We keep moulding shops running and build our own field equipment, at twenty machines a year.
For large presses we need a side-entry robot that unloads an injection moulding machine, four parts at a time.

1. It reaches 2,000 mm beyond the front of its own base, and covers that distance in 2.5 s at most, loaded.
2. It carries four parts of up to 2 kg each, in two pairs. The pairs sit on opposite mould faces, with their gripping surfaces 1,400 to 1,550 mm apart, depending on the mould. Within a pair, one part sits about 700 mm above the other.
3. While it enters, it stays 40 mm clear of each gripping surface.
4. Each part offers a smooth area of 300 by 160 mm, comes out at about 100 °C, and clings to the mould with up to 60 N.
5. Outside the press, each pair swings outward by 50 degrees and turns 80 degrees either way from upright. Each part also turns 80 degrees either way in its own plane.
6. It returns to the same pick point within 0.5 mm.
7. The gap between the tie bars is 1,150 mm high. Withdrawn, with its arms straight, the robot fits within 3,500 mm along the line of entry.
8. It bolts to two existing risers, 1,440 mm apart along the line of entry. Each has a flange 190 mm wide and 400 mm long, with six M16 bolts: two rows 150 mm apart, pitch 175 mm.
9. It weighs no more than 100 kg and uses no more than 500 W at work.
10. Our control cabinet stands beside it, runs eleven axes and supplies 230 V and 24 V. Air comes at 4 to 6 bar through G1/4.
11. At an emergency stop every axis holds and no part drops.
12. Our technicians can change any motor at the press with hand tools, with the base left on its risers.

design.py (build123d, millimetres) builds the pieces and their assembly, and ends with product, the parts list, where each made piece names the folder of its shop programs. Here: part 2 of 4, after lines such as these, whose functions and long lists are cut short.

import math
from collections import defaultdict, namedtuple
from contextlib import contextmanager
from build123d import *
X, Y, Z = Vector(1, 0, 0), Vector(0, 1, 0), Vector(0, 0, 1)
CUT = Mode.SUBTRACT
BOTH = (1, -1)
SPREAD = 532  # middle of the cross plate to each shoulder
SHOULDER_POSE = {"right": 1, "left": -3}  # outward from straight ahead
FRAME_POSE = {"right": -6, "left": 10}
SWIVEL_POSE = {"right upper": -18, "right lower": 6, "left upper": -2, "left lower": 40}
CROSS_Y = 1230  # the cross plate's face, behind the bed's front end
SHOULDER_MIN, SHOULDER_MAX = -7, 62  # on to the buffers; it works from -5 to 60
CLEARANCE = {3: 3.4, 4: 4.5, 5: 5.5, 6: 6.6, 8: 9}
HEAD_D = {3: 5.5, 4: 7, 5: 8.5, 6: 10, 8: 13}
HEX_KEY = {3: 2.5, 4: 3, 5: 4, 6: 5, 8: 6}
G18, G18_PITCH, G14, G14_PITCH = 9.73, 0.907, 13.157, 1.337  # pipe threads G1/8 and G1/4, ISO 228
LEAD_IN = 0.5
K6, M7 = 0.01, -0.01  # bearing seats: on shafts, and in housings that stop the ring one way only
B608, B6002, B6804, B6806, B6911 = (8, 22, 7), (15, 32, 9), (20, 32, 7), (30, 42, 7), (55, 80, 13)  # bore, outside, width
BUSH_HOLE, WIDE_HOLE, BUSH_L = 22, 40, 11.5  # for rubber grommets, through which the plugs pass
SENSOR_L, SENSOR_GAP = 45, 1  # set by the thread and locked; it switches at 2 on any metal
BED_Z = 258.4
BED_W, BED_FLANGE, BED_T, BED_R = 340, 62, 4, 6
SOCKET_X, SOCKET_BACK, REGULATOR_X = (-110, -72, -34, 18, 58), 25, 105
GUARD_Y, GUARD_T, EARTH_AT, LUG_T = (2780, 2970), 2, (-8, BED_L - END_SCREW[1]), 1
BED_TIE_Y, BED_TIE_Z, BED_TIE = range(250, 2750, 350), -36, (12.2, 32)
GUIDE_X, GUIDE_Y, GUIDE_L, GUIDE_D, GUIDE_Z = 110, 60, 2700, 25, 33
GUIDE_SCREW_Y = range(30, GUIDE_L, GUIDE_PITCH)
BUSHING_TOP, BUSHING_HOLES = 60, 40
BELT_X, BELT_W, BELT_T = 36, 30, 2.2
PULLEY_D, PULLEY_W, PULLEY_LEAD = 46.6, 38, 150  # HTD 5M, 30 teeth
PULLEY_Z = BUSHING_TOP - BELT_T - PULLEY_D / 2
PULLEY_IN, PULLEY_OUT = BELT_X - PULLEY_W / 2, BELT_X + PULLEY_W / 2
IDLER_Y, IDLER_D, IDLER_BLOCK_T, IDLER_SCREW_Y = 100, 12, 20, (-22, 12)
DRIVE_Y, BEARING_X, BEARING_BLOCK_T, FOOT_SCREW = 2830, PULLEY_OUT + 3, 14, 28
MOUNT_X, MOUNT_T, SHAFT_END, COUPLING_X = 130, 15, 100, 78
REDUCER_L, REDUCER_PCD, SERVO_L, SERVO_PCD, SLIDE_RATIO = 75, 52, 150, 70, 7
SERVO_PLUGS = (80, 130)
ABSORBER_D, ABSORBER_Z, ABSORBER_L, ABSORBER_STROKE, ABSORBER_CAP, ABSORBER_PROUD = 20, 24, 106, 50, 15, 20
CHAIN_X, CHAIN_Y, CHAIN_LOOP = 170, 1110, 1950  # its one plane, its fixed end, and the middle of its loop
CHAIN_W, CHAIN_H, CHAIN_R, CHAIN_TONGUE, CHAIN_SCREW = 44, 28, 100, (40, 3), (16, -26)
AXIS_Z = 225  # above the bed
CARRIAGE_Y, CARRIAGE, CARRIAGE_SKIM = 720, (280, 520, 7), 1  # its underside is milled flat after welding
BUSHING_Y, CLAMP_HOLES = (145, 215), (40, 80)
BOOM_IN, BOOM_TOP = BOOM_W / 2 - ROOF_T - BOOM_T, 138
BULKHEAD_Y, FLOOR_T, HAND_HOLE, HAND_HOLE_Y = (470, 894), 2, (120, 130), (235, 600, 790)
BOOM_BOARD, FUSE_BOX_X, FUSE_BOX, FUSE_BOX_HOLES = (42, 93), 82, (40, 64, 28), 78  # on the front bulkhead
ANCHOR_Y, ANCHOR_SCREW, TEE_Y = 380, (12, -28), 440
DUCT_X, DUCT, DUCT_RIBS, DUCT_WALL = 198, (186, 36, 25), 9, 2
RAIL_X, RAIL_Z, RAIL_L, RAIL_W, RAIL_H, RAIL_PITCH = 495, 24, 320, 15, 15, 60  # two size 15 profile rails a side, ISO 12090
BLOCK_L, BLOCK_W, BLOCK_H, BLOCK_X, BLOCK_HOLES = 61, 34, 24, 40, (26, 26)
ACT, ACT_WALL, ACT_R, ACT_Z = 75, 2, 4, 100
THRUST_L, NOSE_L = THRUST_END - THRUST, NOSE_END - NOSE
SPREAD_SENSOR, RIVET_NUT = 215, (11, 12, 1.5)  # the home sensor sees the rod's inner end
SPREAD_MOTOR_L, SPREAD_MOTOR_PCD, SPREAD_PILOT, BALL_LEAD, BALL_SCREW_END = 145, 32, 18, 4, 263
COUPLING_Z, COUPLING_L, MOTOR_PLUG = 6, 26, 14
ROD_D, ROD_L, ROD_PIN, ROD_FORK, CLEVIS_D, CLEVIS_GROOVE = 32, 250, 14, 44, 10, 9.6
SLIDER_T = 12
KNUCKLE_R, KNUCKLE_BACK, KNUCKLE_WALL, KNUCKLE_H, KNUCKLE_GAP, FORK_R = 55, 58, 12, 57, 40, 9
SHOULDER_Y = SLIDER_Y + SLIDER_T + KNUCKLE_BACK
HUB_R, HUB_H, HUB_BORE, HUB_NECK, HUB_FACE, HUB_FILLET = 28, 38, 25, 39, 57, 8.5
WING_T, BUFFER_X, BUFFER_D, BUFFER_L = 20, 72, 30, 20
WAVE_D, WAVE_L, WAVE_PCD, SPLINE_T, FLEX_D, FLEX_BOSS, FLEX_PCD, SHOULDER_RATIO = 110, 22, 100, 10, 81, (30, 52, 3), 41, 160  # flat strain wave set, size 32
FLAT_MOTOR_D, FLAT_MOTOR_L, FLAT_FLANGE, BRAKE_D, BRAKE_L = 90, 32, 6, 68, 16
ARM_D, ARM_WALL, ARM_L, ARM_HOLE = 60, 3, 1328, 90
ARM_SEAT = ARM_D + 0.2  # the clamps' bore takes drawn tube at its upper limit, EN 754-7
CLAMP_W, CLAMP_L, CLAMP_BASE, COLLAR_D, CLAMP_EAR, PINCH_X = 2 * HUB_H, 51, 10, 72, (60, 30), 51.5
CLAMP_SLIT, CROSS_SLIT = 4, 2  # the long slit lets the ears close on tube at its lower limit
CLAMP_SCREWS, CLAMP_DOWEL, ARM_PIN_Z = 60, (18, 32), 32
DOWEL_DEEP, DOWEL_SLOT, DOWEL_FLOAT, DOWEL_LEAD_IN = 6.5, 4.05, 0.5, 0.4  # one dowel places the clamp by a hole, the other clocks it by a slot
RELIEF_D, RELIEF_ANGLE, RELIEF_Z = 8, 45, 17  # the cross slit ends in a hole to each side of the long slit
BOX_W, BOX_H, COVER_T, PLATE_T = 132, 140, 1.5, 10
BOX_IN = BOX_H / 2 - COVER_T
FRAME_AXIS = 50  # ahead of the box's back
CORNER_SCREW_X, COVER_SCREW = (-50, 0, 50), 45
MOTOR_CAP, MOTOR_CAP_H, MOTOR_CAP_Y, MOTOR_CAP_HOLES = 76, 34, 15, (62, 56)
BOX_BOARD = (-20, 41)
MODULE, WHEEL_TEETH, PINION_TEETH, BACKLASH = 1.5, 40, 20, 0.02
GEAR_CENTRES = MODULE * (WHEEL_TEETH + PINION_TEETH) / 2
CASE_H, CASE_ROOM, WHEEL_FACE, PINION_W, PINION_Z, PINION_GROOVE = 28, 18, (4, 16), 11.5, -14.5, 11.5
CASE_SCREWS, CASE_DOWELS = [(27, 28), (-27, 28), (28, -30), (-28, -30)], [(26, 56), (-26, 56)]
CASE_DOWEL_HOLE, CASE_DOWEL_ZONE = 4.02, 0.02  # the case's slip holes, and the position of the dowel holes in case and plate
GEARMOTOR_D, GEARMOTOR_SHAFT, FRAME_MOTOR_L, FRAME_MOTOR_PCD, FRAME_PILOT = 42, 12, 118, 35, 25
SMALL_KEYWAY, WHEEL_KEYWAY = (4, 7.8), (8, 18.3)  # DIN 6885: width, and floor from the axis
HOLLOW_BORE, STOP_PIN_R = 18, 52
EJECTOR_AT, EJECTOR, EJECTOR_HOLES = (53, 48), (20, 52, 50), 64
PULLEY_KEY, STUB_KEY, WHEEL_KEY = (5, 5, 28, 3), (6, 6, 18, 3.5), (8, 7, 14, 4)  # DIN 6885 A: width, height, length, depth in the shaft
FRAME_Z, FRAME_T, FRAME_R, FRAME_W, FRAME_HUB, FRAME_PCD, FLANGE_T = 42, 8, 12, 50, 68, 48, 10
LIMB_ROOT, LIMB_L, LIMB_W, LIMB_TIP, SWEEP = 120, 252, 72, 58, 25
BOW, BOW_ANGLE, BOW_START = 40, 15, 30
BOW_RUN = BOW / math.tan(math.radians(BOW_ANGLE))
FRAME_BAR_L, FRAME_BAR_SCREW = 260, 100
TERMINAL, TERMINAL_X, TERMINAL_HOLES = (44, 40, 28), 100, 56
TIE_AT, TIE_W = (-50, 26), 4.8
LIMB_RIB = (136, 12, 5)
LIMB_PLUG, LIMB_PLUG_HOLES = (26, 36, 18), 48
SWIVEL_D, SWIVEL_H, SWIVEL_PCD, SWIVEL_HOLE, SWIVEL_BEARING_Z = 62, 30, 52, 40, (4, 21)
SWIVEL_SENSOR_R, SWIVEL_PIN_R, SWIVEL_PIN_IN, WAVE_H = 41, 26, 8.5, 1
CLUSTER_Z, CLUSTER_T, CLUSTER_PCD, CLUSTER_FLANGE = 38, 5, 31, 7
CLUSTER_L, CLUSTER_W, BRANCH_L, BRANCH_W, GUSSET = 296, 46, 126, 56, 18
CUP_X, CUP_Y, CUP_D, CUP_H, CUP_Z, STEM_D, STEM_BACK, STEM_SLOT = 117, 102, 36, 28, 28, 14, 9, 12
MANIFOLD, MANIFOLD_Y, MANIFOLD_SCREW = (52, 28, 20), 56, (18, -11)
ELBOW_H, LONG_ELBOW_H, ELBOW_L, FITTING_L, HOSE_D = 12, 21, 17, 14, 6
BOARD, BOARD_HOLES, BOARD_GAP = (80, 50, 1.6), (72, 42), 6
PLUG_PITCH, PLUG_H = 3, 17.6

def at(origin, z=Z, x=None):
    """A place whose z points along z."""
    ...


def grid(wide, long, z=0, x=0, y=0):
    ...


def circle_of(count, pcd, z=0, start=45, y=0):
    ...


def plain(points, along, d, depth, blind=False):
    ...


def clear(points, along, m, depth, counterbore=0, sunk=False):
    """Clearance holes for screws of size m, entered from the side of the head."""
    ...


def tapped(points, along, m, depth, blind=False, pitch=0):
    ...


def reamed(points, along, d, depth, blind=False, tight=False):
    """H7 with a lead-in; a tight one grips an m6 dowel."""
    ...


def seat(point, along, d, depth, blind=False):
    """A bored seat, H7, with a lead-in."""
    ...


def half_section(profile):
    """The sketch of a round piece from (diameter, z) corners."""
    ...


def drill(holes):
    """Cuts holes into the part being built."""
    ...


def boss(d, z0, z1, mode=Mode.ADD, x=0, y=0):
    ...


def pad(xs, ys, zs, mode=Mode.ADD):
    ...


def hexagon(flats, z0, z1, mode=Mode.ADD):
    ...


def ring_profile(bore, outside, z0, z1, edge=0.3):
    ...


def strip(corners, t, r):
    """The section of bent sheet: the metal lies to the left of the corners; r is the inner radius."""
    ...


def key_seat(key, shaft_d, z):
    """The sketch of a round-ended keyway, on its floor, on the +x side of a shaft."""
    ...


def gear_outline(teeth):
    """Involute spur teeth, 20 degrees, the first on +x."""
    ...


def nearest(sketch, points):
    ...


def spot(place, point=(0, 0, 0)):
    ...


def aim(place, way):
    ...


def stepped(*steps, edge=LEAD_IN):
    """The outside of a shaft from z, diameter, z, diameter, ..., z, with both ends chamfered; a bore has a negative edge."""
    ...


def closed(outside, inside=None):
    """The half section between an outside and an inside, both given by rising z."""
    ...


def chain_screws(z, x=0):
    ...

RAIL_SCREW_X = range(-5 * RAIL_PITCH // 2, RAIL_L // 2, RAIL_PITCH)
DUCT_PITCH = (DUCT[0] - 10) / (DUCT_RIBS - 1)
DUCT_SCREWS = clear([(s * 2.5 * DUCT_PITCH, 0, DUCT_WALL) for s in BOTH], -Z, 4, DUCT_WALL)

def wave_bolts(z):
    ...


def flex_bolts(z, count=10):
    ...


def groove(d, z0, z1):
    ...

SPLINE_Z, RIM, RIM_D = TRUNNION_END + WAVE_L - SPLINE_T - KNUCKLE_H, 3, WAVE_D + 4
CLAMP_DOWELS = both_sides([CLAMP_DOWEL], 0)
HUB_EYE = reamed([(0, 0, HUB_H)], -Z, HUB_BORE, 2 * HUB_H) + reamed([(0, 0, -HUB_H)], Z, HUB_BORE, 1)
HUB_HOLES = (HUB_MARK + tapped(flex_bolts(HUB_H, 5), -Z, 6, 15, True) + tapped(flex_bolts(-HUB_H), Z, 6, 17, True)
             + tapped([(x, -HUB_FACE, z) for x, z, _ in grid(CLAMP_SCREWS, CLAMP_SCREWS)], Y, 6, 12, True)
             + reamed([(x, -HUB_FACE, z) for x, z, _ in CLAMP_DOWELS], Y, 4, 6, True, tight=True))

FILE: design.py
def make_arm_hub():
    def wing(s, angle, *rest):
        """Its face lies flat on a buffer when the arm has swung by this angle."""
        face = KNUCKLE_BACK - BUFFER_L
        corners = [(0, HUB_R), (s * (BUFFER_X - BUFFER_D / 2), face), (s * (BUFFER_X + BUFFER_D / 2 - 4), face)]
        Polygon(*([tuple(spot(Rot(0, 0, -angle), (*p, 0)))[:2] for p in corners] + list(rest))[::-s], align=None)

    root = (-HUB_R, -10)
    with BuildPart() as part:
        with BuildSketch() as plan:
            Circle(HUB_R)
            Rectangle(2 * HUB_R, HUB_NECK, align=(Align.CENTER, Align.MAX))
            with Locations((0, -HUB_NECK)):
                Rectangle(CLAMP_W, HUB_FACE - HUB_NECK, align=(Align.CENTER, Align.MAX))
            fillet(nearest(plan, [(s * HUB_R, -HUB_NECK) for s in BOTH]), HUB_FILLET)
        extrude(amount=HUB_H, both=True)
        with BuildSketch() as wings:
            add(plan.sketch)
            wing(1, SHOULDER_MAX, (BUFFER_X - 2, -HUB_FACE), (0, -HUB_FACE))
            wing(-1, SHOULDER_MIN, (-BUFFER_X - 16, 16), root)
            fillet(nearest(wings, [root]), HUB_FILLET)
        extrude(amount=WING_T / 2, both=True)
        drill(HUB_EYE[:1])
        drill(HUB_EYE[1:] + HUB_HOLES)
    return part.part


# ================================================================ Arm and box

EAR_T, COLLAR_WALL = (CLAMP_EAR[1] - CLAMP_SLIT) / 2, (COLLAR_D - ARM_SEAT) / 2
RELIEF_WAYS = [X.rotate(Axis.Z, s * RELIEF_ANGLE) for s in BOTH]
SLIT_END = RELIEF_WAYS[0].X * (COLLAR_D - COLLAR_WALL) / 2
CLAMP_RELIEFS = [h for way in RELIEF_WAYS for h in plain([way * COLLAR_D / 2 + Z * RELIEF_Z], -way, RELIEF_D, COLLAR_WALL + 1)]
CLAMP_BOLTS = clear(grid(CLAMP_SCREWS, CLAMP_SCREWS, CLAMP_BASE), -Z, 6, CLAMP_BASE)
PINCH_Z = (RELIEF_Z + 8, CLAMP_L - 8)
CLAMP_PINCH = clear([(PINCH_X, CLAMP_EAR[1] / 2, z) for z in PINCH_Z], -Y, 8, EAR_T)
CLAMP_PIN = reamed([(-COLLAR_D / 2, 0, ARM_PIN_Z)], X, 6, COLLAR_WALL + 1, tight=True)
CLAMP_SLOT_AT = Vector(CLAMP_DOWELS[1])
ARM_CLAMP_HOLES = (CLAMP_BOLTS + CLAMP_PINCH + seat((0, 0, CLAMP_L), -Z, ARM_SEAT, CLAMP_L) + reamed(CLAMP_DOWELS[:1], Z, 4, DOWEL_DEEP, True)
                   + plain([(PINCH_X, -CLAMP_EAR[1] / 2, z) for z in PINCH_Z], Y, CLEARANCE[8], EAR_T) + CLAMP_RELIEFS + CLAMP_PIN)


def make_arm_clamp():
    """The base is dowelled and screwed down before the tube goes in; a short cross slit leaves the ears free to close."""
    with BuildPart() as part:
        with BuildSketch():
            RectangleRounded(CLAMP_W, CLAMP_W, 8)
        extrude(amount=CLAMP_BASE)
        with BuildSketch(Plane.XY.offset(CLAMP_BASE)) as plan:
            Circle(COLLAR_D / 2)
            Rectangle(*CLAMP_EAR, align=(Align.MIN, Align.CENTER))
            fillet(nearest(plan, [(ARM_D / 2, s * CLAMP_EAR[1] / 2) for s in BOTH]), 6.5)
        extrude(amount=CLAMP_L - CLAMP_BASE)
        pad((CLAMP_W / 2, CLAMP_EAR[0]), (-CLAMP_W, CLAMP_W), (CLAMP_BASE, RELIEF_Z), CUT)
        pad((SLIT_END, CLAMP_EAR[0]), (-CLAMP_W, CLAMP_W), (RELIEF_Z - CROSS_SLIT, RELIEF_Z), CUT)
        pad((0, CLAMP_EAR[0]), (-CLAMP_SLIT / 2, CLAMP_SLIT / 2), (0, CLAMP_L), CUT)
        with BuildSketch():  # the second dowel's slot points at the first
            with Locations(CLAMP_SLOT_AT):
                SlotCenterToCenter(2 * DOWEL_FLOAT, DOWEL_SLOT, rotation=math.degrees(math.atan2(CLAMP_SLOT_AT.Y, CLAMP_SLOT_AT.X)))
        extrude(amount=DOWEL_DEEP, mode=CUT)
        chamfer(part.edges(Select.LAST).group_by(Axis.Z)[0], DOWEL_LEAD_IN)
        drill(ARM_CLAMP_HOLES[:-1])
        drill(CLAMP_PIN)
    return part.part


ARM_HOLES = ([h._replace(sink=0) for h in reamed([(-ARM_D / 2, 0, z) for z in (ARM_PIN_Z, ARM_L - ARM_PIN_Z)], X, 6, 2 * ARM_WALL)]
             + plain([(-ARM_D / 2, 0, ARM_HOLE)], X, BUSH_HOLE, 3 * ARM_WALL))


def make_arm():
    with BuildPart() as part:
        with BuildSketch():
            Circle(ARM_D / 2)
            Circle(ARM_D / 2 - ARM_WALL, mode=CUT)
        extrude(amount=ARM_L)
        drill(ARM_HOLES)
    return part.part


BACK_IN, BACK_OUT = COVER_T - BOX_W / 2, BOX_W / 2 - PLATE_T
BACK_PLATE_HOLES = (tapped(grid(CLAMP_SCREWS, CLAMP_SCREWS, PLATE_T), -Z, 6, PLATE_T) + plain([(0, 0, PLATE_T)], -Z, BUSH_HOLE, PLATE_T)
                    + tapped([p for s in BOTH for p in grid(*BOARD_HOLES, PLATE_T, BOX_BOARD[0], s * BOX_BOARD[1])], -Z, 3, PLATE_T)
                    + reamed([(x, -y, 0) for x, y, _ in CLAMP_DOWELS], Z, 4, 6, True, tight=True)
                    + tapped([(BACK_OUT, x, PLATE_T / 2) for x in CORNER_SCREW_X], -X, 5, 12, True)
                    + tapped([(BACK_IN, s * COVER_SCREW, PLATE_T / 2) for s in BOTH], X, 4, 8, True))


def make_back_plate():
    with BuildPart() as part:
        pad((BACK_IN, BACK_OUT), (0.4 - BOX_IN, BOX_IN - 0.4), (0, PLATE_T))
        fillet(part.edges().filter_by(Axis.Z).group_by(Axis.X)[0], 3)
        drill(BACK_PLATE_HOLES)
    return part.part


BOX_MID = BOX_H / 2 - FRAME_AXIS
CORNER_SCREWS = clear([(x, PLATE_T / 2 - FRAME_AXIS, PLATE_T) for x in CORNER_SCREW_X], -Z, 5, PLATE_T)
DRIVE_PLATE_HOLES = (seat((0, 0, 0), Z, B6806[1] + M7, B6806[2], True) + seat((0, 0, PLATE_T), -Z, 39, PLATE_T - B6806[2]) + CORNER_SCREWS
                     + tapped([(x, y, 0) for x, y in CASE_SCREWS] + grid(2 * EJECTOR_AT[0], EJECTOR_HOLES, y=EJECTOR_AT[1]), Z, 4, PLATE_T)
                     + reamed([(x, y, 0) for x, y in CASE_DOWELS], Z, 4, PLATE_T, tight=True) + reamed([(-STOP_PIN_R, 0, PLATE_T)], -Z, 12, PLATE_T, tight=True)
                     + tapped([(STOP_PIN_R, 0, 0)], Z, 8, PLATE_T, pitch=1)
                     + [h for s in BOTH for h in tapped([(s * BOX_IN, BOX_MID + k * COVER_SCREW, PLATE_T / 2) for k in BOTH], X * -s, 4, 8, True)])


def make_drive_plate():
    with BuildPart() as part:
        pad((-BOX_IN, BOX_IN), (-FRAME_AXIS, BOX_MID + BOX_IN - 0.5), (0, PLATE_T))
        drill(DRIVE_PLATE_HOLES[:1])
        drill(DRIVE_PLATE_HOLES[1:])
    return part.part


CASE_FLOOR = CASE_H - CASE_ROOM
CASE_BOLTS = clear([(x, y, -CASE_H) for x, y in CASE_SCREWS], Z, 4, CASE_H)
CASE_MOTOR_SCREWS = clear(circle_of(4, FRAME_MOTOR_PCD, -CASE_ROOM, y=GEAR_CENTRES), -Z, 4, CASE_FLOOR)
GEAR_CASE_HOLES = (seat((0, 0, -CASE_ROOM), -Z, B6806[1] + M7, B6806[2], True) + seat((0, 0, -CASE_H), Z, 39, CASE_FLOOR - B6806[2])
                   + seat((0, GEAR_CENTRES, -CASE_H), Z, FRAME_PILOT, CASE_FLOOR) + CASE_BOLTS + CASE_MOTOR_SCREWS
                   + reamed([(x, y, 0) for x, y in CASE_DOWELS], -Z, CASE_DOWEL_HOLE, 7, True))


def make_gear_case():
    with BuildPart() as part:
        with BuildSketch() as plan:
            Polygon((-38, -38), (38, -38), (38, GEAR_CENTRES + 25), (-38, GEAR_CENTRES + 25), align=None)
            fillet(plan.vertices().group_by(Axis.Y)[-1], 22)
            fillet(plan.vertices().group_by(Axis.Y)[0], 6)
        extrude(amount=-CASE_H)
        with BuildSketch():
            Circle(MODULE * (WHEEL_TEETH / 2 + 1) + 2)
            with Locations((0, GEAR_CENTRES)):
                Circle(FRAME_MOTOR_PCD / 2 + 4.5)
        extrude(amount=-CASE_ROOM, mode=CUT)
        drill(GEAR_CASE_HOLES[:1])
        drill(GEAR_CASE_HOLES[1:])
    return part.part


COVER_SCREWS = ([h for s in BOTH for h in clear([(s * BOX_H / 2, k * COVER_SCREW, BOX_W - PLATE_T / 2) for k in BOTH], X * -s, 4, COVER_T)]
                + clear([(s * COVER_SCREW, (PLATE_T - BOX_H) / 2, 0) for s in BOTH], Z, 4, COVER_T))
COVER_CAP_SCREWS = clear(grid(*MOTOR_CAP_HOLES, COVER_T, y=MOTOR_CAP_Y), -Z, 4, COVER_T)


def make_box_cover():
    h, relief = BOX_H / 2, 3 * COVER_T
    with BuildPart() as part:
        extrude(Plane.XZ.offset(h) * strip([(-h, BOX_W), (-h, 0), (h, 0), (h, BOX_W)], COVER_T, COVER_T), BOX_H - relief, dir=Y)
        extrude(Plane.YZ * strip([(0, 0), (h, 0), (h, BOX_W)], COVER_T, COVER_T), h - relief, both=True)
        for s in BOTH:  # top and bottom lap the front's edges
            pad((s * BOX_IN, s * h), (0, h), (relief, BOX_W))
        pad((0.4 - BOX_IN, BOX_IN - 0.4), (BOX_IN, h), (relief, BOX_W))
        with BuildSketch():  # for the motor's tail
            with Locations((0, GEAR_CENTRES - BOX_MID)):
                Circle(GEARMOTOR_D / 2 + 2)
        extrude(amount=COVER_T, mode=CUT)
        drill([h._replace(d=5.2) for h in COVER_SCREWS] + COVER_CAP_SCREWS)
    return part.part


MOTOR_CAP_VENT = tapped([(0, MOTOR_CAP / 2, -MOTOR_CAP_H / 2)], -Y, G18, 3.5, pitch=G18_PITCH)  # lets the ejectors' air out
MOTOR_CAP_TAPS = tapped(grid(*MOTOR_CAP_HOLES), -Z, 4, 8, True)


def make_motor_cap():
    with BuildPart() as part:
        with BuildSketch():
            RectangleRounded(MOTOR_CAP, MOTOR_CAP, 8)
        extrude(amount=-MOTOR_CAP_H)
        with BuildSketch():
            RectangleRounded(52, MOTOR_CAP - 7, 10)
        extrude(amount=2.5 - MOTOR_CAP_H, mode=CUT)
        drill(MOTOR_CAP_TAPS + MOTOR_CAP_VENT)
    return part.part


INNER_RING_Z = -CASE_ROOM - B6806[2]
HOLLOW_SHAFT = (stepped(INNER_RING_Z - 5, B6806[0] + K6, B6806[2], 34, FRAME_Z - FLANGE_T, 62, FRAME_Z, B6806[0], FRAME_Z + 4),
                stepped(INNER_RING_Z - 5, HOLLOW_BORE, FRAME_Z + 4, edge=-1))
HOLLOW_GROOVE = (28.6, INNER_RING_Z - 1.6, INNER_RING_Z)  # as DIN 471 - 30
HOLLOW_TAPS = tapped(circle_of(6, FRAME_PCD, FRAME_Z, 30), -Z, 6, FLANGE_T)


def make_hollow_shaft():
    with BuildPart() as part:
        revolve(closed(*HOLLOW_SHAFT), Axis.Z)
        revolve(groove(*HOLLOW_GROOVE), Axis.Z, mode=CUT)
        extrude(key_seat(WHEEL_KEY, B6806[0], -CASE_ROOM / 2), WHEEL_KEY[1], mode=CUT)
        drill(HOLLOW_TAPS)
    return part.part


WHEEL_L = CASE_ROOM - 0.2
WHEEL_HUB = stepped(0, 35, 1, 42, WHEEL_L - 1, 35, WHEEL_L, edge=0.3)
WHEEL_BORE = stepped(0, B6806[0] + 0.03, WHEEL_L, edge=-LEAD_IN)
PINION_BORE = stepped(0, GEARMOTOR_SHAFT, PINION_W, edge=-LEAD_IN)


def keyway(size, z0, z1, mode=CUT):
    pad((0, size[1]), (-size[0] / 2, size[0] / 2), (z0, z1), mode)


def make_gear_wheel():
    with BuildPart() as part:
        extrude(Plane.XY.offset(WHEEL_FACE[0]) * gear_outline(WHEEL_TEETH), WHEEL_FACE[1] - WHEEL_FACE[0], dir=Z)
        revolve(closed(WHEEL_HUB), Axis.Z)
        revolve(closed(WHEEL_BORE), Axis.Z, mode=CUT)
        keyway(WHEEL_KEYWAY, 0, CASE_ROOM)
    return part.part


def make_pinion():
    with BuildPart() as part:
        extrude(gear_outline(PINION_TEETH), PINION_W, dir=Z)
        revolve(closed(PINION_BORE), Axis.Z, mode=CUT)
        keyway(SMALL_KEYWAY, 0, PINION_W)
    return part.part


# ================================================================ Frame, swivel and cluster (x up, y forward, z outward)

LIMB_ANGLE = {1: SWEEP, -1: 180 - SWEEP}
LIMB = {s: Pos(s * LIMB_ROOT, 0, 0) * Rot(0, 0, LIMB_ANGLE[s]) for s in BOTH}
SLOPE = {s: LIMB[s] * Pos(BOW_START + BOW_RUN / 2, 0, BOW / 2) * Rot(0, -BOW_ANGLE, 0) for s in BOTH}  # middle of the bowed part's inner face
TIP = {s: LIMB[s] * Pos(LIMB_L, 0, BOW) for s in BOTH}
FRAME_HOLES = (clear(circle_of(6, FRAME_PCD, 0, 30), Z, 6, FRAME_T) + tapped([(s * FRAME_BAR_SCREW, 0, 0) for s in BOTH], Z, 6, FRAME_T)
               + reamed([(STOP_PIN_R, 0, 0)], Z, 12, FRAME_T, tight=True)
               + tapped([(s * TERMINAL_X + k * TERMINAL_HOLES / 2, 0, 0) for s in BOTH for k in BOTH], Z, 3, FRAME_T)
               + clear([spot(TIP[s], p) for s in BOTH for p in circle_of(4, SWIVEL_PCD)], Z, 4, FRAME_T)
               + tapped([spot(TIP[s], (SWIVEL_SENSOR_R, 0, 0)) for s in BOTH], Z, 8, FRAME_T, pitch=1)
               + [h for s in BOTH for h in tapped([spot(SLOPE[s], (0, k * LIMB_PLUG_HOLES / 2, 0)) for k in BOTH], aim(SLOPE[s], Z), 3, FRAME_T)])


def make_frame():
    root, end, w = 10, LIMB_L + LIMB_TIP, LIMB_W / 2
    with BuildPart() as limb:
        extrude(Plane.XZ * strip([(root, 0), (BOW_START, 0), (BOW_START + BOW_RUN, BOW), (end, BOW)], FRAME_T, FRAME_R), w, both=True)
        with BuildSketch():  # the pointed tip
            Polygon((LIMB_L + 12, w), (end, 12), (end, w), align=None)
            mirror(about=Plane.XZ)
        extrude(amount=BOW + FRAME_T, mode=CUT)
        boss(SWIVEL_HOLE, BOW, BOW + FRAME_T, CUT, LIMB_L)
    half = [(80, -FRAME_W / 2), *[tuple(spot(LIMB[1], (root, y, 0)))[:2] for y in (-w, w)], (80, FRAME_W / 2)]
    with BuildPart() as part:
        with BuildSketch():
            Polygon(*half, *[(-x, y) for x, y in half[::-1]], align=None)
            Circle(FRAME_HUB / 2)
            Circle(B6806[0] / 2 + 0.15, mode=CUT)
        extrude(amount=FRAME_T)
        with Locations(*LIMB.values()):
            add(limb.part)
        drill(FRAME_HOLES)
    return part.part


FRAME_BAR_HUB = clear(circle_of(6, FRAME_PCD, FRAME_T, 30), -Z, 6, FRAME_T)
FRAME_BAR_ENDS = clear([(s * FRAME_BAR_SCREW, 0, FRAME_T) for s in BOTH], -Z, 6, FRAME_T)


def make_frame_bar():
    with BuildPart() as part:
        with BuildSketch():
            RectangleRounded(FRAME_BAR_L, FRAME_HUB + 4, 10)
            Circle(BUSH_HOLE / 2, mode=CUT)
        extrude(amount=FRAME_T)
        drill(FRAME_BAR_HUB + FRAME_BAR_ENDS)
    return part.part


SWIVEL_LIP = SWIVEL_BEARING_Z[1] + B6804[2]
SWIVEL_HOUSING = (stepped(0.5, SWIVEL_HOLE - 0.3, FRAME_T, SWIVEL_D, SWIVEL_H), stepped(0.5, B6804[1], SWIVEL_LIP, 28, SWIVEL_H, edge=-LEAD_IN))
SWIVEL_HOUSING_HOLES = tapped(circle_of(4, SWIVEL_PCD, FRAME_T), Z, 4, 10, True) + reamed([(0, -SWIVEL_PIN_R, SWIVEL_H)], -Z, 6, SWIVEL_PIN_IN, True, tight=True)


def make_swivel_housing():
    with BuildPart() as part:
        revolve(closed(*SWIVEL_HOUSING), Axis.Z)
        drill(SWIVEL_HOUSING_HOLES)
    return part.part


SPACER_L = SWIVEL_BEARING_Z[1] - SWIVEL_BEARING_Z[0] - B6804[2]
BEARING_SPACER = stepped(0, B6804[1] - 0.1, SPACER_L, edge=0.3), stepped(0, 28, SPACER_L, edge=-0.3)


def make_bearing_spacer():
    with BuildPart() as part:
        revolve(closed(*BEARING_SPACER), Axis.Z)
    return part.part


SWIVEL_SHAFT = (stepped(1, B6804[0] + K6, SWIVEL_LIP, 23.5, CLUSTER_Z - CLUSTER_FLANGE, 42, CLUSTER_Z, B6804[0], CLUSTER_Z + 3),
                stepped(1, GEARMOTOR_SHAFT, CLUSTER_Z + 3, edge=-LEAD_IN))
SWIVEL_GROOVE = (19, SWIVEL_BEARING_Z[0] - 1.3, SWIVEL_BEARING_Z[0])  # as DIN 471 - 20
SWIVEL_SHAFT_TAPS = tapped(circle_of(4, CLUSTER_PCD, CLUSTER_Z), -Z, 4, CLUSTER_FLANGE)


def make_swivel_shaft():
    with BuildPart() as part:
        revolve(closed(*SWIVEL_SHAFT), Axis.Z)
        revolve(groove(*SWIVEL_GROOVE), Axis.Z, mode=CUT)
        keyway(SMALL_KEYWAY, 0, CLUSTER_Z + CLUSTER_T)
        drill(SWIVEL_SHAFT_TAPS)
    return part.part


CUPS = [(CUP_X, 0), (-CUP_X, 0), (0, CUP_Y)]  # alike on all four clusters
BRACKET_SCREWS = clear(circle_of(4, CLUSTER_PCD, CLUSTER_T), -Z, 4, CLUSTER_T)
BRACKET_HOLES = (BRACKET_SCREWS + reamed([(0, SWIVEL_PIN_R, CLUSTER_T)], -Z, 6, CLUSTER_T, tight=True)
                 + tapped([(s * MANIFOLD_SCREW[0], MANIFOLD_Y + MANIFOLD_SCREW[1], CLUSTER_T) for s in BOTH], -Z, 3, CLUSTER_T))


def make_cup_bracket():
    with BuildPart() as part:
        with BuildSketch() as plan:
            Rectangle(CLUSTER_L, CLUSTER_W)
            # The gussets cover the home sensor without a break, so that it sees one edge in the whole swing.
            half = [(BRANCH_W / 2 + GUSSET, CLUSTER_W / 2), (BRANCH_W / 2, CLUSTER_W / 2 + GUSSET), (BRANCH_W / 2, MANIFOLD_Y + 16), (CLUSTER_W / 2 - 2, BRANCH_L)]
            Polygon(*half, *[(-x, y) for x, y in half[::-1]], align=None)
            fillet(plan.vertices(), 3)
            Circle(B6804[0] / 2 + 0.15, mode=CUT)
            for x, y in CUPS:  # slots set the cups to the moulding
                with Locations((x, y)):
                    SlotCenterToCenter(STEM_SLOT, STEM_D + 0.5, rotation=90 * bool(y), mode=CUT)
            with Locations((0, MANIFOLD_Y)):
                Circle(9, mode=CUT)
        extrude(amount=CLUSTER_T)
        drill(BRACKET_HOLES)
    return part.part


MANIFOLD_SCREWS = clear([(s * MANIFOLD_SCREW[0], MANIFOLD_SCREW[1], MANIFOLD[2]) for s in BOTH], -Z, 3, MANIFOLD[2])
GALLERY_Z = 12
MANIFOLD_GALLERY = plain([(MANIFOLD[0] / 2, 0, GALLERY_Z)], -X, 8.8, MANIFOLD[0])
MANIFOLD_PORTS = ([h for s in BOTH for h in tapped([(s * MANIFOLD[0] / 2, 0, GALLERY_Z)], X * -s, G18, 8, True, G18_PITCH)]
                  + tapped([(0, 0, 0)], Z, G18, 8, True, G18_PITCH))


def make_manifold():
    with BuildPart() as part:
        with BuildSketch():
            with Locations((0, -3)):
                RectangleRounded(*MANIFOLD[:2], 2)
        extrude(amount=MANIFOLD[2])
        drill(MANIFOLD_GALLERY)
        drill(MANIFOLD_PORTS + MANIFOLD_SCREWS)
    return part.part


BOARD_SCREWS = [h._replace(d=3.2) for h in clear(grid(*BOARD_HOLES, BOARD[2]), -Z, 3, BOARD[2])]


def make_axis_board():
    with BuildPart() as part:
        with BuildSketch():
            Rectangle(*BOARD[:2])
        extrude(amount=BOARD[2])
        drill(BOARD_SCREWS)
    return part.part


def make_box_board():
    """Two small bridges and one vacuum channel, on the axis board's outline."""
    return make_axis_board()


def make_limb_rib():
    long, high, t = LIMB_RIB
    with BuildPart() as part:
        with BuildSketch():
            Polygon((-long / 2, 0), (long / 2, 0), (long / 2, high / 2), (20 - long / 2, high), (-long / 2, high / 2), align=None)
        extrude(amount=t)
    return part.part


# ================================================================ Bought parts

def make_screw(m, length):
    with BuildPart() as part:
        revolve(closed(stepped(-length, m, 0, HEAD_D[m], m, edge=m / 10)), Axis.Z)
        hexagon(HEX_KEY[m], 0.45 * m, m, CUT)
    return part.part


def make_button_screw(m, length):
    with BuildPart() as part:
        revolve(closed([(0.8 * m, -length), (m, 0.1 * m - length), (m, 0), (1.9 * m, 0), (1.9 * m, 0.08 * m), (1.7 * m, 0.24 * m), (0.8 * m, 0.55 * m)]), Axis.Z)
        hexagon(HEX_KEY[m] - 0.5, 0.2 * m, m, CUT)
    return part.part


def make_stud(m, length):
    with BuildPart() as part:
        revolve(closed([(m, 0), (m, length - 0.12 * m), (0.78 * m, length)]), Axis.Z)
    return part.part


def make_bolt(m, length, flats=10, head=4):
    with BuildPart() as part:
        revolve(closed([(0.8 * m, -length), (m, 0.1 * m - length), (m, 0)]), Axis.Z)
        hexagon(flats, 0, head)
    return part.part


def make_set_screw(m, length):
    with BuildPart() as part:
        revolve(closed(stepped(-length, m, 0)), Axis.Z)
        hexagon(m / 2, -m / 2, 0, CUT)
    return part.part


def make_nut(m, flats, high, collar=0):
    with BuildPart() as part:
        hexagon(flats, 0, high)
        if collar:
            boss(0.9 * flats, high, high + collar)
        boss(m, 0, high + collar, CUT)
    return part.part


def make_dowel(d, length):
    with BuildPart() as part:
        revolve(closed(stepped(0, d, length, edge=d / 10)), Axis.Z)
    return part.part


def make_clevis_pin():
    with BuildPart() as part:
        revolve(closed(stepped(-3.5, CLEVIS_D - 0.02, -1.1, CLEVIS_GROOVE, 0, CLEVIS_D - 0.02, ROD_D, 14, ROD_D + 3)), Axis.Z)
    return part.part


def make_standoff(m, flats, length, male, female):
    with BuildPart() as part:
        hexagon(flats, 0, length)
        boss(m, -male, 0)
        boss(m, length - female, length, CUT)
    return part.part


def make_rivet_nut():
    d, long, head = RIVET_NUT
    with BuildPart() as part:  # the bulge that setting raises behind the wall is left off
        revolve(closed(stepped(-long, d, 0, d + 4, head, edge=0.3), [(8, -long), (8, head)]), Axis.Z)
    return part.part


def make_key(key):
    with BuildPart() as part:
        extrude(key_seat(key, 2 * key[3], 0), key[1])
    return part.part


def make_ring(bore, outside, width):
    with BuildPart() as part:
        revolve(half_section(ring_profile(bore, outside, 0, width, 0.2)), Axis.Z)
    return part.part


def race(bearing):
    return bearing[0] + 0.32 * (bearing[1] - bearing[0])


def make_inner_ring(bearing):
    return make_ring(bearing[0], race(bearing), bearing[2])


def make_outer_ring(bearing):
    return make_ring(race(bearing) + 0.5, *bearing[1:])


def make_circlip(groove_d, outside, t):
    with BuildPart() as part:  # its lugs are left off
        with BuildSketch():
            Circle(outside / 2)
            Circle(groove_d / 2, mode=CUT)
            Rectangle(outside, 3, align=(Align.MAX, Align.CENTER), mode=CUT)
        extrude(amount=t)
    return part.part


def make_locknut(m, face, outside, neck, high):
    with BuildPart() as part:
        revolve(half_section([(m, 0), (face, 0), (face, neck), (outside, neck), (outside, high), (m, high)]), Axis.Z)
        with PolarLocations(outside / 2, 4):
            Box(3, 3, 2 * high, mode=CUT)
    return part.part


def make_coupling(outside, length, bore_a, bore_b):
    with BuildPart() as part:  # two hubs with their pinch screws and the member that yields between them are one piece
        revolve(closed(stepped(0, outside, 0.4 * length, outside - 2, 0.6 * length, outside, length),
                       stepped(0, bore_a, length / 2, bore_b, length, edge=-0.3)), Axis.Z)
    return part.part


GUIDE_TAPS = tapped([(0, y, 0) for y in GUIDE_SCREW_Y], Z, 6, 13)


def make_guide_shaft():
    with BuildPart() as part:
        with BuildSketch(Plane.XZ):
            Polygon((-27.5, 0), (27.5, 0), (27.5, 6), (9, 6), (4, 22), (-4, 22), (-9, 6), (-27.5, 6), align=None)
            with Locations((0, GUIDE_Z)):
                Circle(GUIDE_D / 2)
                Circle(7.8, mode=CUT)
        extrude(amount=-GUIDE_L)
        drill(GUIDE_TAPS)
    return part.part

BUSHING_TAPS = tapped(grid(BUSHING_HOLES, BUSHING_HOLES, BUSHING_TOP - GUIDE_Z), -Z, 6, 14)


def make_ball_bushing():
    with BuildPart() as part:
        pad((-30, 30), (-32.5, 32.5), (-15, BUSHING_TOP - GUIDE_Z))
        with BuildSketch(Plane.XZ):
            Circle(GUIDE_D / 2 + 0.03)
            Polygon((0, 0), (-9, -16), (9, -16), align=None)
        extrude(amount=40, both=True, mode=CUT)
        drill(BUSHING_TAPS)
    return part.part


def make_belt():
    with BuildPart() as part:  # its teeth are left off
        with BuildSketch(Plane.YZ):
            SlotCenterToCenter(DRIVE_Y - IDLER_Y, PULLEY_D + 2 * BELT_T)
            SlotCenterToCenter(DRIVE_Y - IDLER_Y, PULLEY_D, mode=CUT)
        extrude(amount=BELT_W / 2, both=True)
    return part.part


PULLEY_RIM = [(54, 0), (54, 3), (PULLEY_D, 3), (PULLEY_D, PULLEY_W - 3), (54, PULLEY_W - 3), (54, PULLEY_W)]


def make_pulley():
    long = BEARING_X - PULLEY_IN
    with BuildPart() as part:
        revolve(closed([*PULLEY_RIM, (20, PULLEY_W), (20, long)], [(B6002[0], 0), (B6002[0], long)]), Axis.Z)
        keyway((PULLEY_KEY[0], 9.8), 0, long)
    return part.part


def make_idler_wheel():
    with BuildPart() as part:
        revolve(closed([(54, 1), *PULLEY_RIM[1:-1], (54, PULLEY_W - 1)], stepped(1, 17.1, 9, 22.1, PULLEY_W - 9, 17.1, PULLEY_W - 1, edge=-0.3)), Axis.Z)
    return part.part


def make_idler_sleeve():
    with BuildPart() as part:
        revolve(closed(stepped(0, 17, 9.1, 22, PULLEY_W - 9.1, 17, PULLEY_W, edge=0.2), [(IDLER_D, 0), (IDLER_D, PULLEY_W)]), Axis.Z)
    return part.part


BELT_CLAMP_TAPS = tapped(grid(*CLAMP_HOLES), -Z, 5, 12)


def make_belt_clamp():
    with BuildPart() as part:
        pad((-25, 25), (-55, 55), (-12, 0))
        pad((-BELT_W / 2 - 0.5, BELT_W / 2 + 0.5), (-55, 55), (-BELT_T, 0), CUT)
        with BuildSketch():  # tooth gaps
            with GridLocations(0, 5, 1, 21):
                Rectangle(BELT_W + 1, 3)
        extrude(amount=-BELT_T - 2, mode=CUT)
        drill(BELT_CLAMP_TAPS)
    return part.part


def make_buffer():
    with BuildPart() as part:
        revolve(closed([(8, -SLIDER_T), (8, 0), (BUFFER_D, 0), (BUFFER_D, BUFFER_L - 3), (BUFFER_D - 4, BUFFER_L)]), Axis.Z)
    return part.part


ABSORBER_NOSE = -ABSORBER_CAP - ABSORBER_STROKE


def make_shock_absorber():
    with BuildPart() as part:
        revolve(closed(stepped(ABSORBER_NOSE - ABSORBER_L, ABSORBER_D, ABSORBER_NOSE, 6, -ABSORBER_CAP, 18, 0, edge=1)), Axis.Z)
    return part.part


def make_chain_end():
    w, (long, t) = CHAIN_W / 2, CHAIN_TONGUE
    with BuildPart() as part:
        pad((-w, w), (-long, 0), (0, t))
        pad((-w, w), (0, long), (0, CHAIN_H))
        pad((6 - w, w - 6), (0, long), (3.5, CHAIN_H - 3.5), CUT)
        drill(chain_screws(t))
    return part.part


def make_cable_duct():
    long, wide, high = DUCT
    with BuildPart() as part:
        pad((-long / 2, long / 2), (-wide / 2, wide / 2), (0, high))
        pad((-long / 2, long / 2), (DUCT_WALL - wide / 2, wide / 2 - DUCT_WALL), (DUCT_WALL, high - DUCT_WALL), CUT)
        with BuildSketch(Plane.XY.offset(high)):  # the gaps between its ribs
            with GridLocations(DUCT_PITCH, 0, DUCT_RIBS - 1, 1):
                Rectangle(DUCT_PITCH - 10, wide)
        extrude(amount=-8, mode=CUT)
        drill(DUCT_SCREWS)
    return part.part


REDUCER_TAPS = tapped(circle_of(4, REDUCER_PCD), Z, 5, 12) + tapped(circle_of(4, SERVO_PCD, REDUCER_L), -Z, 5, 11)


def make_reducer_case():
    with BuildPart() as part:
        revolve(closed(stepped(-3, 39.97, 0, 59, 52)), Axis.Z)
        with BuildSketch(Plane.XY.offset(REDUCER_L)):
            RectangleRounded(60, 60, 4)
        extrude(amount=-25)
        revolve(closed([(17.1, -3), (17.1, 18), (46, 18), (46, 42), (26.1, 42), (26.1, 60), (22.1, 60), (22.1, REDUCER_L - 4), (50, REDUCER_L - 4), (50, REDUCER_L)]), Axis.Z, mode=CUT)
        drill(REDUCER_TAPS)
    return part.part


def make_reducer_output():
    with BuildPart() as part:
        revolve(closed(stepped(-35, 14, -5, 17, 18.1, 45, 41.9)), Axis.Z)
        boss(8.2, 26, 42, CUT)
    return part.part


def make_reducer_input():
    with BuildPart() as part:
        revolve(closed(stepped(27, 8, 42.2, 26, 59.9, 22, REDUCER_L - 5)), Axis.Z)
        boss(14, 44, REDUCER_L, CUT)
        keyway((5, 9.3), 44, REDUCER_L)
    return part.part


SERVO_SCREWS = clear(circle_of(4, SERVO_PCD, 7), -Z, 5, 7)


def make_servo_stator():
    with BuildPart() as part:
        with BuildSketch():
            RectangleRounded(60, 60, 4)
        extrude(amount=7)
        with BuildSketch() as section:
            Rectangle(60, 60)
            chamfer(section.vertices(), 18)
        extrude(amount=SERVO_L)
        boss(49.97, -3, 0)
        for z in SERVO_PLUGS:  # power and feedback plugs
            pad((28, 44), (-10, 10), (z - 10, z + 10))
        revolve(closed([(14.1, -3), (14.1, 14), (31, 14), (31, 90)]), Axis.Z, mode=CUT)
        drill(SERVO_SCREWS)
    return part.part


def make_servo_rotor():
    with BuildPart() as part:
        revolve(closed(stepped(-30, 14, 14.1, 30, 89.9)), Axis.Z)
        keyway((5, 9), -27, -7, Mode.ADD)
    return part.part


def make_sensor(d=8, length=SENSOR_L):
    with BuildPart() as part:
        revolve(closed(stepped(-length, d - 2, 5 - length, d, 0, edge=0.3)), Axis.Z)
    return part.part


def make_panel_socket(coupling, bayonet=False):
    with BuildPart() as part:
        revolve(closed(stepped(-SOCKET_BACK, 18, -9, 20, 0, coupling, 26)), Axis.Z)
        hexagon(max(coupling + 2, 24), 0, 5)
        if bayonet:
            pad((-coupling / 2 - 1.5, coupling / 2 + 1.5), (-1, 1), (19, 21))
        boss(coupling - 4, 14, 26, CUT)
        pad((coupling / 2 - 3.5, coupling / 2 - 1), (-1, 1), (14, 24))  # the key
    return part.part


def make_air_regulator():
    with BuildPart() as part:
        revolve(closed(stepped(-16, 14, -8, 20, 0, 26, 8)), Axis.Z)
        pad((-20, 20), (-20, 20), (7, 47))
        with Locations(at((0, 0, 27), Y)):  # knob above, filter bowl below
            Cylinder(14, 100)
        boss(G14, 36, 47, CUT)  # inlet
        boss(6, -16, 36, CUT)
    return part.part


SPLITTER_H = 13
SPLITTER_SCREW = clear([(0, 0, SPLITTER_H)], -Z, 4, SPLITTER_H)


def make_air_splitter():
    with BuildPart() as part:
        with BuildSketch() as plan:
            Polygon((-22, -18), (22, -18), (22, 8), (-22, 8), align=None)
            fillet(plan.vertices(), 3)
        extrude(amount=SPLITTER_H)
        drill(SPLITTER_SCREW)
    return part.part


def make_grommet(hole):
    with BuildPart() as part:
        revolve(closed(stepped(-BUSH_L, hole + 0.8, 0, hole + 3, 1.5, edge=0.3), stepped(-BUSH_L, hole - 3, 1.5, edge=-0.5)), Axis.Z)
    return part.part


RAIL_SCREWS = clear([(x, 0, RAIL_H) for x in RAIL_SCREW_X], -Z, 4, RAIL_H, counterbore=5.3)


def rail_section(play):
    half = [(RAIL_W / 2 + play - inset, z) for inset, z in ((0, 0), (0, 6), (2, 8), (2, 10), (0, 12), (0, RAIL_H + play))]
    return Plane.YZ * Face(Wire.make_polygon(half + [(-y, z) for y, z in half[::-1]]))


def make_cross_rail():
    with BuildPart() as part:
        extrude(rail_section(0), RAIL_L / 2, both=True)
        drill(RAIL_SCREWS)
    return part.part


BLOCK_TAPS = tapped(grid(*BLOCK_HOLES, BLOCK_H), -Z, 4, 6)


def make_rail_block():
    w = BLOCK_W / 2
    with BuildPart() as part:
        pad((-20, 20), (-w, w), (4.3, BLOCK_H))
        pad((-BLOCK_L / 2, BLOCK_L / 2), (0.5 - w, w - 0.5), (4.3, BLOCK_H - 1))
        extrude(rail_section(0.04), BLOCK_L, both=True, mode=CUT)
        drill(BLOCK_TAPS)
    return part.part


SPREAD_MOTOR_TAPS = tapped(circle_of(4, SPREAD_MOTOR_PCD), -Z, 4, 9)


def make_spread_stator():
    with BuildPart() as part:
        revolve(closed(stepped(-SPREAD_MOTOR_L, 38, -102, GEARMOTOR_D, 0, SPREAD_PILOT - 0.03, 3)), Axis.Z)
        pad((-18, 8), (-7, 7), (-SPREAD_MOTOR_L - MOTOR_PLUG, -SPREAD_MOTOR_L))  # socket and angled plug
        revolve(closed([(27, -90), (27, -14), (6.1, -14), (6.1, 3)]), Axis.Z, mode=CUT)
        drill(SPREAD_MOTOR_TAPS)
    return part.part


def make_spread_rotor():
    with BuildPart() as part:
        revolve(closed(stepped(-89.9, 26, -14.1, 6, 21)), Axis.Z)
    return part.part


def make_ball_screw():
    with BuildPart() as part:
        revolve(closed(stepped(21, 6.35, 34, B608[0] + K6 / 2, THRUST_L, 12, BALL_SCREW_END)), Axis.Z)
    return part.part


def make_ball_nut():
    with BuildPart() as part:
        revolve(closed(stepped(-30, 25, 0, 20, 10), [(12.06, -30), (12.06, 10)]), Axis.Z)
    return part.part


MOTOR_KEY = (SMALL_KEYWAY[0], SMALL_KEYWAY[1] - 0.3)
WAVE_W, BRAKE_PLUG = 9, (-45, 0, FLAT_MOTOR_L + BRAKE_L / 2)
FLEX_SCREWS = clear(flex_bolts(FLEX_BOSS[2]), -Z, 6, FLEX_BOSS[2])
FLAT_MOTOR_SCREWS = clear(wave_bolts(FLAT_FLANGE), -Z, 4, FLAT_FLANGE)


def make_circular_spline():
    with BuildPart() as part:
        revolve(half_section(ring_profile(FLEX_D + 0.1, WAVE_D, 0, SPLINE_T)), Axis.Z)
        drill(clear(wave_bolts(0), Z, 4, SPLINE_T))
    return part.part


def make_flexspline():
    bore, across, t = FLEX_BOSS
    with BuildPart() as part:
        revolve(closed([(across, 0), (across, 1), (FLEX_D, 1), (FLEX_D, WAVE_L)], [(bore, 0), (bore, t), (across, t), (across, 2), (FLEX_D - 2, 2), (FLEX_D - 2, WAVE_L)]), Axis.Z)
        drill(FLEX_SCREWS)
    return part.part


def make_wave_generator():
    with BuildPart() as part:
        revolve(half_section(ring_profile(GEARMOTOR_SHAFT, FLEX_D - 2.1, -WAVE_W, 0)), Axis.Z)
        keyway(SMALL_KEYWAY, -WAVE_W, 0)
    return part.part


def make_shoulder_stator():
    with BuildPart() as part:
        revolve(closed(stepped(-2, RIM_D, FLAT_FLANGE, FLAT_MOTOR_D, FLAT_MOTOR_L)), Axis.Z)
        revolve(closed([(WAVE_D + 0.03, -2), (WAVE_D + 0.03, 0), (FLEX_D + 3, 0), (FLEX_D + 3, 1), (15.1, 1), (15.1, 5), (70, 5), (70, 26)]), Axis.Z, mode=CUT)
        drill(FLAT_MOTOR_SCREWS)
    return part.part


def make_shoulder_rotor():
    shaft = GEARMOTOR_SHAFT - 0.02
    with BuildPart() as part:
        revolve(closed(stepped(-WAVE_W - 2.2, shaft, -WAVE_W - 1.1, PINION_GROOVE, -WAVE_W, shaft, 0, 15, 5.1, 69, 25.9, edge=0.3)), Axis.Z)
        keyway(MOTOR_KEY, 1 - WAVE_W, -1, Mode.ADD)
    return part.part


def make_shoulder_brake():
    """The tail of the flat motor: spring brake, encoder and socket."""
    with BuildPart() as part:
        revolve(closed(stepped(FLAT_MOTOR_L, BRAKE_D, FLAT_MOTOR_L + BRAKE_L, edge=1)), Axis.Z)
        pad((BRAKE_PLUG[0], 0), (-8, 8), (BRAKE_PLUG[2] - 6, BRAKE_PLUG[2] + 6))
    return part.part


FRAME_MOTOR_TAPS = tapped(circle_of(4, FRAME_MOTOR_PCD), -Z, 4, 8)
SWIVEL_MOTOR_SCREWS = clear(circle_of(4, SWIVEL_PCD, -4), Z, 4, 4)
SWIVEL_MOTOR_L = 74
FRAME_PLUG = (33, -80)


def make_frame_gearmotor():
    with BuildPart() as part:
        revolve(closed(stepped(-FRAME_MOTOR_L, 38, -96, 40, -38, GEARMOTOR_D, 0, FRAME_PILOT - 0.03, 3)), Axis.Z)
        pad((0, FRAME_PLUG[0]), (-7, 7), (FRAME_PLUG[1] - 7, FRAME_PLUG[1] + 7))  # socket and plug
        revolve(closed([(28, -30), (28, -12), (15.1, -12), (15.1, 3)]), Axis.Z, mode=CUT)
        drill(FRAME_MOTOR_TAPS)
    return part.part


def make_frame_motor_shaft():
    shoulder, clip = CASE_H + PINION_Z, CASE_H + PINION_Z + PINION_W
    with BuildPart() as part:
        revolve(closed(stepped(-29.9, 27, -12.1, 15, shoulder, GEARMOTOR_SHAFT - 0.02, clip, PINION_GROOVE, clip + 1.1, GEARMOTOR_SHAFT - 0.02, clip + 2.2, edge=0.3)), Axis.Z)
        keyway(MOTOR_KEY, shoulder + 1, clip - 1, Mode.ADD)
    return part.part


def make_swivel_gearmotor():
    with BuildPart() as part:
        revolve(closed(stepped(20 - SWIVEL_MOTOR_L, 40, -30, GEARMOTOR_D, -4, SWIVEL_D - 2, 0, B6804[1] - 0.03, SWIVEL_BEARING_Z[0] - WAVE_H)), Axis.Z)
        revolve(closed([(28, -24), (28, -10), (12.1, -10), (12.1, 0), (27, 0), (27, SWIVEL_BEARING_Z[0])]), Axis.Z, mode=CUT)
        drill(SWIVEL_MOTOR_SCREWS)
    return part.part


def make_swivel_encoder():
    """The bright tail of the gearmotor: brake, encoder and socket."""
    with BuildPart() as part:
        revolve(closed(stepped(-SWIVEL_MOTOR_L, 30, 7 - SWIVEL_MOTOR_L, 40, 20 - SWIVEL_MOTOR_L, edge=1)), Axis.Z)
        pad((-24, 0), (-7, 7), (8 - SWIVEL_MOTOR_L, 18 - SWIVEL_MOTOR_L))
    return part.part


def make_swivel_motor_shaft():
    with BuildPart() as part:
        revolve(closed(stepped(-23.9, 27, -10.1, GEARMOTOR_SHAFT - 0.03, 26)), Axis.Z)
        keyway(MOTOR_KEY, 4, 24, Mode.ADD)
    return part.part


def make_cup_stem():
    with BuildPart() as part:
        revolve(closed([(STEM_D, -STEM_BACK), (STEM_D, 18), (12, 18), (12, CUP_Z), (9.3, CUP_Z), (9.3, CUP_Z + 8.1), (12, CUP_Z + 8.3), (12, CUP_Z + 9), (8.5, CUP_Z + 11)],
                       [(G18, -STEM_BACK), (G18, 8 - STEM_BACK), (4, 8 - STEM_BACK), (4, CUP_Z + 11)]), Axis.Z)
    return part.part


def make_suction_cup():
    with BuildPart() as part:
        revolve(closed([(18, 0), (23, 1.5), (26, 6), (CUP_D - 2, 10), (CUP_D, 13), (CUP_D - 2, 16), (28, 20), (CUP_D - 4, 24), (CUP_D - 2, CUP_H)],
                       [(9, 0), (9, 8), (22, 9), (CUP_D - 5, 13), (23, 20), (CUP_D - 4, CUP_H)]), Axis.Z)
    return part.part


def make_push_fitting():
    with BuildPart() as part:
        revolve(closed(stepped(-6, G18, 0, 11, FITTING_L)), Axis.Z)
        hexagon(13, 0, 6)
        boss(5, -6, FITTING_L, CUT)
        boss(HOSE_D, 0, FITTING_L, CUT)
    return part.part


def make_push_elbow(ways=(X,), high=ELBOW_H):
    with BuildPart() as part:
        revolve(closed(stepped(-6, G18, 0, 12, high + 6)), Axis.Z)
        hexagon(13, 0, high - 7)
        for d, mode in ((10, Mode.ADD), (4, CUT)):
            with Locations([at((0, 0, high), way) for way in ways]):
                Cylinder(d / 2, ELBOW_L, align=(Align.CENTER, Align.CENTER, Align.MIN), mode=mode)
        boss(5, -6, high + 3, CUT)
    return part.part


def make_push_tee():
    return make_push_elbow((X, -X))


def make_vent():
    with BuildPart() as part:
        revolve(closed(stepped(-5, G18, 0, 11, 8, edge=0.8)), Axis.Z)
        hexagon(13, 0, 4)
    return part.part


def make_connector(poles):
    w = poles * PLUG_PITCH / 4
    with BuildPart() as part:  # the soldered header and the latched plug that pulls out of it are one piece
        pad((-w - 1.8, w + 1.8), (-3.7, 3.7), (0, 9.9))
        pad((-w - 0.4, w + 0.4), (-3.4, 3.4), (0, PLUG_H))
        pad((-1.7, 1.7), (-5.8, 0), (7, PLUG_H))
    return part.part


LIMB_PLUG_SCREWS = clear([(0, s * LIMB_PLUG_HOLES / 2, 3) for s in BOTH], -Z, 3, 3)


def make_limb_plug():
    long, wide, high = LIMB_PLUG
    with BuildPart() as part:  # socket and plug are one piece
        with BuildSketch():
            SlotCenterToCenter(LIMB_PLUG_HOLES, 9, rotation=90)
        extrude(amount=3)
        pad((-long / 2, 0), (-wide / 2, wide / 2), (0, high))
        pad((0, long / 2), (2 - wide / 2, wide / 2 - 2), (0, high - 4))
        drill(LIMB_PLUG_SCREWS)
    return part.part


FUSE_BOX_SCREWS = clear([(0, s * FUSE_BOX_HOLES / 2, 3) for s in BOTH], -Z, 4, 3)
FUSE_BOX_PORTS = {"feed": (0, -18), "spread": (-9, 20), "shoulder": (9, 20), "arm": (0, 2)}


def make_fuse_box():
    with BuildPart() as part:
        with BuildSketch():
            RectangleRounded(*FUSE_BOX[:2], 3)
        extrude(amount=FUSE_BOX[2] - 6)
        with BuildSketch():  # its sockets
            with Locations(list(FUSE_BOX_PORTS.values())):
                Circle(7.5)
        extrude(amount=FUSE_BOX[2])
        with BuildSketch():
            SlotCenterToCenter(FUSE_BOX_HOLES, 10, rotation=90)
        extrude(amount=3)
        drill(FUSE_BOX_SCREWS)
    return part.part


EJECTOR_SCREWS = clear([(0, s * EJECTOR_HOLES / 2, -4) for s in BOTH], Z, 4, 4)


def make_vacuum_set():
    with BuildPart() as part:
        with BuildSketch():
            RectangleRounded(*EJECTOR[:2], 2)
        extrude(amount=-EJECTOR[2])
        with BuildSketch():
            SlotCenterToCenter(EJECTOR_HOLES, 10, rotation=90)
        extrude(amount=-4)
        boss(8, -EJECTOR[2] - 6, 0, y=9)  # its socket
        drill(EJECTOR_SCREWS)
    return part.part


TERMINAL_SCREWS = clear([(s * TERMINAL_HOLES / 2, 0, 3) for s in BOTH], -Z, 3, 3)


def make_terminal_box():
    with BuildPart() as part:
        with BuildSketch():
            RectangleRounded(*TERMINAL[:2], 3)
        extrude(amount=TERMINAL[2])
        with BuildSketch():
            SlotCenterToCenter(TERMINAL_HOLES, 9)
        extrude(amount=3)
        drill(TERMINAL_SCREWS)
    return part.part


def make_earth_lug():
    with BuildPart() as part:
        boss(12, 0, LUG_T)
        pad((-3, 3), (-20, 0), (0, LUG_T))
        pad((-3, 3), (-20, -11), (0, 6))
        boss(6.4, 0, LUG_T, CUT)
    return part.part


def make_bed_tie():
    deep, high = BED_TIE
    with BuildPart() as part:
        with BuildSketch(Plane.XZ):
            bundle = Polygon((-BED_T, -high / 2), (deep, -high / 2), (deep, high / 2), (-BED_T, high / 2), align=None)
            offset(amount=1.2)
            add(bundle, mode=CUT)
        extrude(amount=1.8, both=True)
    return part.part


def make_cable_tie():
    w, top = LIMB_W / 2, FRAME_T + 6.5
    with BuildPart() as part:
        with BuildSketch(Plane.YZ):
            bundle = Polygon((-w, 0), (w, 0), (w, FRAME_T), (TIE_AT[1] + 3, top), (TIE_AT[1] - 3, top), (-w, FRAME_T), align=None)
            offset(amount=1.2)
            add(bundle, mode=CUT)
        extrude(amount=TIE_W / 2, both=True)
    return part.part


# ================================================================ Putting it together

PLACES, BODIES, STEPS = defaultdict(list), defaultdict(list), [[]]
JOINS, JOINTS, COUPLES, STOPS, DRIVES, TOOLS, CABLES, FLOWS = [], [], [], [], [], [], [], []

ON_BED = Pos(0, 0, BED_Z)
ON_CROSS = ON_BED * Pos(0, CROSS_Y, AXIS_Z)
ON_CARRIAGE = ON_BED * Pos(0, CROSS_Y + CARRIAGE_Y, BUSHING_TOP)
ON_SERVO = ON_BED * at((-MOUNT_X - MOUNT_T - REDUCER_L, DRIVE_Y, PULLEY_Z), -X)
SPLITTER = ON_CROSS * Pos(0, TEE_Y, -BOOM_TOP)
ON_TROUGH = ON_BED * Pos(CHAIN_X, CHAIN_Y, 0)
FACING, OUTWARD, FLIP = at((0, 0, 0), -Y), at((0, 0, 0), X, Z), Rot(180, 0, 0)


class Side:
    """Where the links of one side lie."""

    def __init__(self, name, turn):
        self.name, self.up = name, -1 if turn else 1
        self.cross = ON_CROSS * Rot(0, turn, 0)
        self.bulkhead = self.cross * Pos(0, BULKHEAD_Y[0], 0) * FACING
        self.fuses = self.bulkhead * Pos(FUSE_BOX_X, 0, 0)
        self.pad = self.cross * Pos(RAIL_X, 0, 0) * FACING
        self.actuator = self.cross * Pos(0, -ACT / 2, ACT_Z) * OUTWARD
        self.knuckle = self.cross * Pos(SPREAD, -SHOULDER_Y, 0)
        self.hub = self.knuckle * Rot(0, 0, SHOULDER_POSE[name])
        self.tube = self.hub * Pos(0, -HUB_FACE, 0) * FACING
        self.back = self.tube * Pos(0, 0, ARM_L)
        self.drive = self.hub * Pos(BACK_OUT, -HUB_FACE - ARM_L - FRAME_AXIS, 0) * OUTWARD
        self.shaft = self.drive * Rot(0, 0, FRAME_POSE[name])
        self.frame = self.shaft * Pos(0, 0, FRAME_Z)
        self.limbs = {self.up: f"{name} upper", -self.up: f"{name} lower"}
        self.swivel = {s: self.frame * TIP[s] * Rot(0, 0, SWIVEL_POSE[limb] - LIMB_ANGLE[s]) for s, limb in self.limbs.items()}
        self.limb_plug = {s: self.frame * SLOPE[s] * FLIP for s in BOTH}
        self.boards = {**{axis: ("carriage", "Axis board", self.bulkhead * Pos(s * BOOM_BOARD[0], BOOM_BOARD[1], 0)) for s, axis in ((-1, "spread"), (1, "shoulder"))},
                       **{s: (f"{name} arm", "Box board", self.back * Pos(BOX_BOARD[0], s * BOX_BOARD[1], PLATE_T) * Rot(0, 0, 90 + 90 * s)) for s in BOTH}}


SIDES = [Side("right", 0), Side("left", 180)]


def listed(vector):
    return [round(v, 5) for v in vector]


def up(place, z):
    return place * Pos(0, 0, z)


def copy(piece, body, place):
    PLACES[piece].append(place)
    BODIES[body].append(f"{piece}-{len(PLACES[piece])}")
    return BODIES[body][-1]


def step(copies, way, travel):
    STEPS[-1].append({"put": list(copies), "from": listed(way), "travel": travel} if STEPS[-1] else {"put": list(copies)})
    return copies


def put(piece, body, place, way=Z, travel=60, **joins):
    """One copy, brought in along its own axis `way`, and joined (press=, weld=, ...) to copies that are there."""
    name, = step([copy(piece, body, place)], aim(place, way), travel)
    for how, others in joins.items():
        JOINS.extend([name, other, how] for other in ([others] if isinstance(others, str) else others))
    return name


def put_all(piece, body, places, way=Z, travel=40):
    """Copies that don't touch each other; those that come the same way share a step."""
    ways = defaultdict(list)
    for place in places:
        ways[tuple(listed(aim(place, way)))].append(copy(piece, body, place))
    return [name for direction, names in ways.items() for name in step(names, direction, travel)]


def screws(length, body, place, holes, kind="Screw", grip=0, reach=2):
    """A screw in each hole, with medium threadlocker; with a grip, a lock nut behind it instead, brought in from `reach` beyond the tip."""
    m, sunk = holes[0].screw, (holes[0].counterbore or (0, 0))[1]
    put_all(f"{kind} M{m}x{length}", body, [place * at(h.at + h.along * sunk, -h.along) for h in holes], travel=length + 3 + sunk)
    if grip:
        put_all(f"Lock nut M{m}", body, [place * at(h.at + h.along * grip, h.along) for h in holes], travel=length + sunk - grip + reach)


@contextmanager
def group(name, way, travel):
    """What is built on the bench and then brought in as one."""
    STEPS.append([])
    yield
    steps = STEPS.pop()
    STEPS[-1].append({"group": name, "steps": steps})
    STEPS[-1].append({"put": [f"@{name}"], "from": listed(way), "travel": travel})
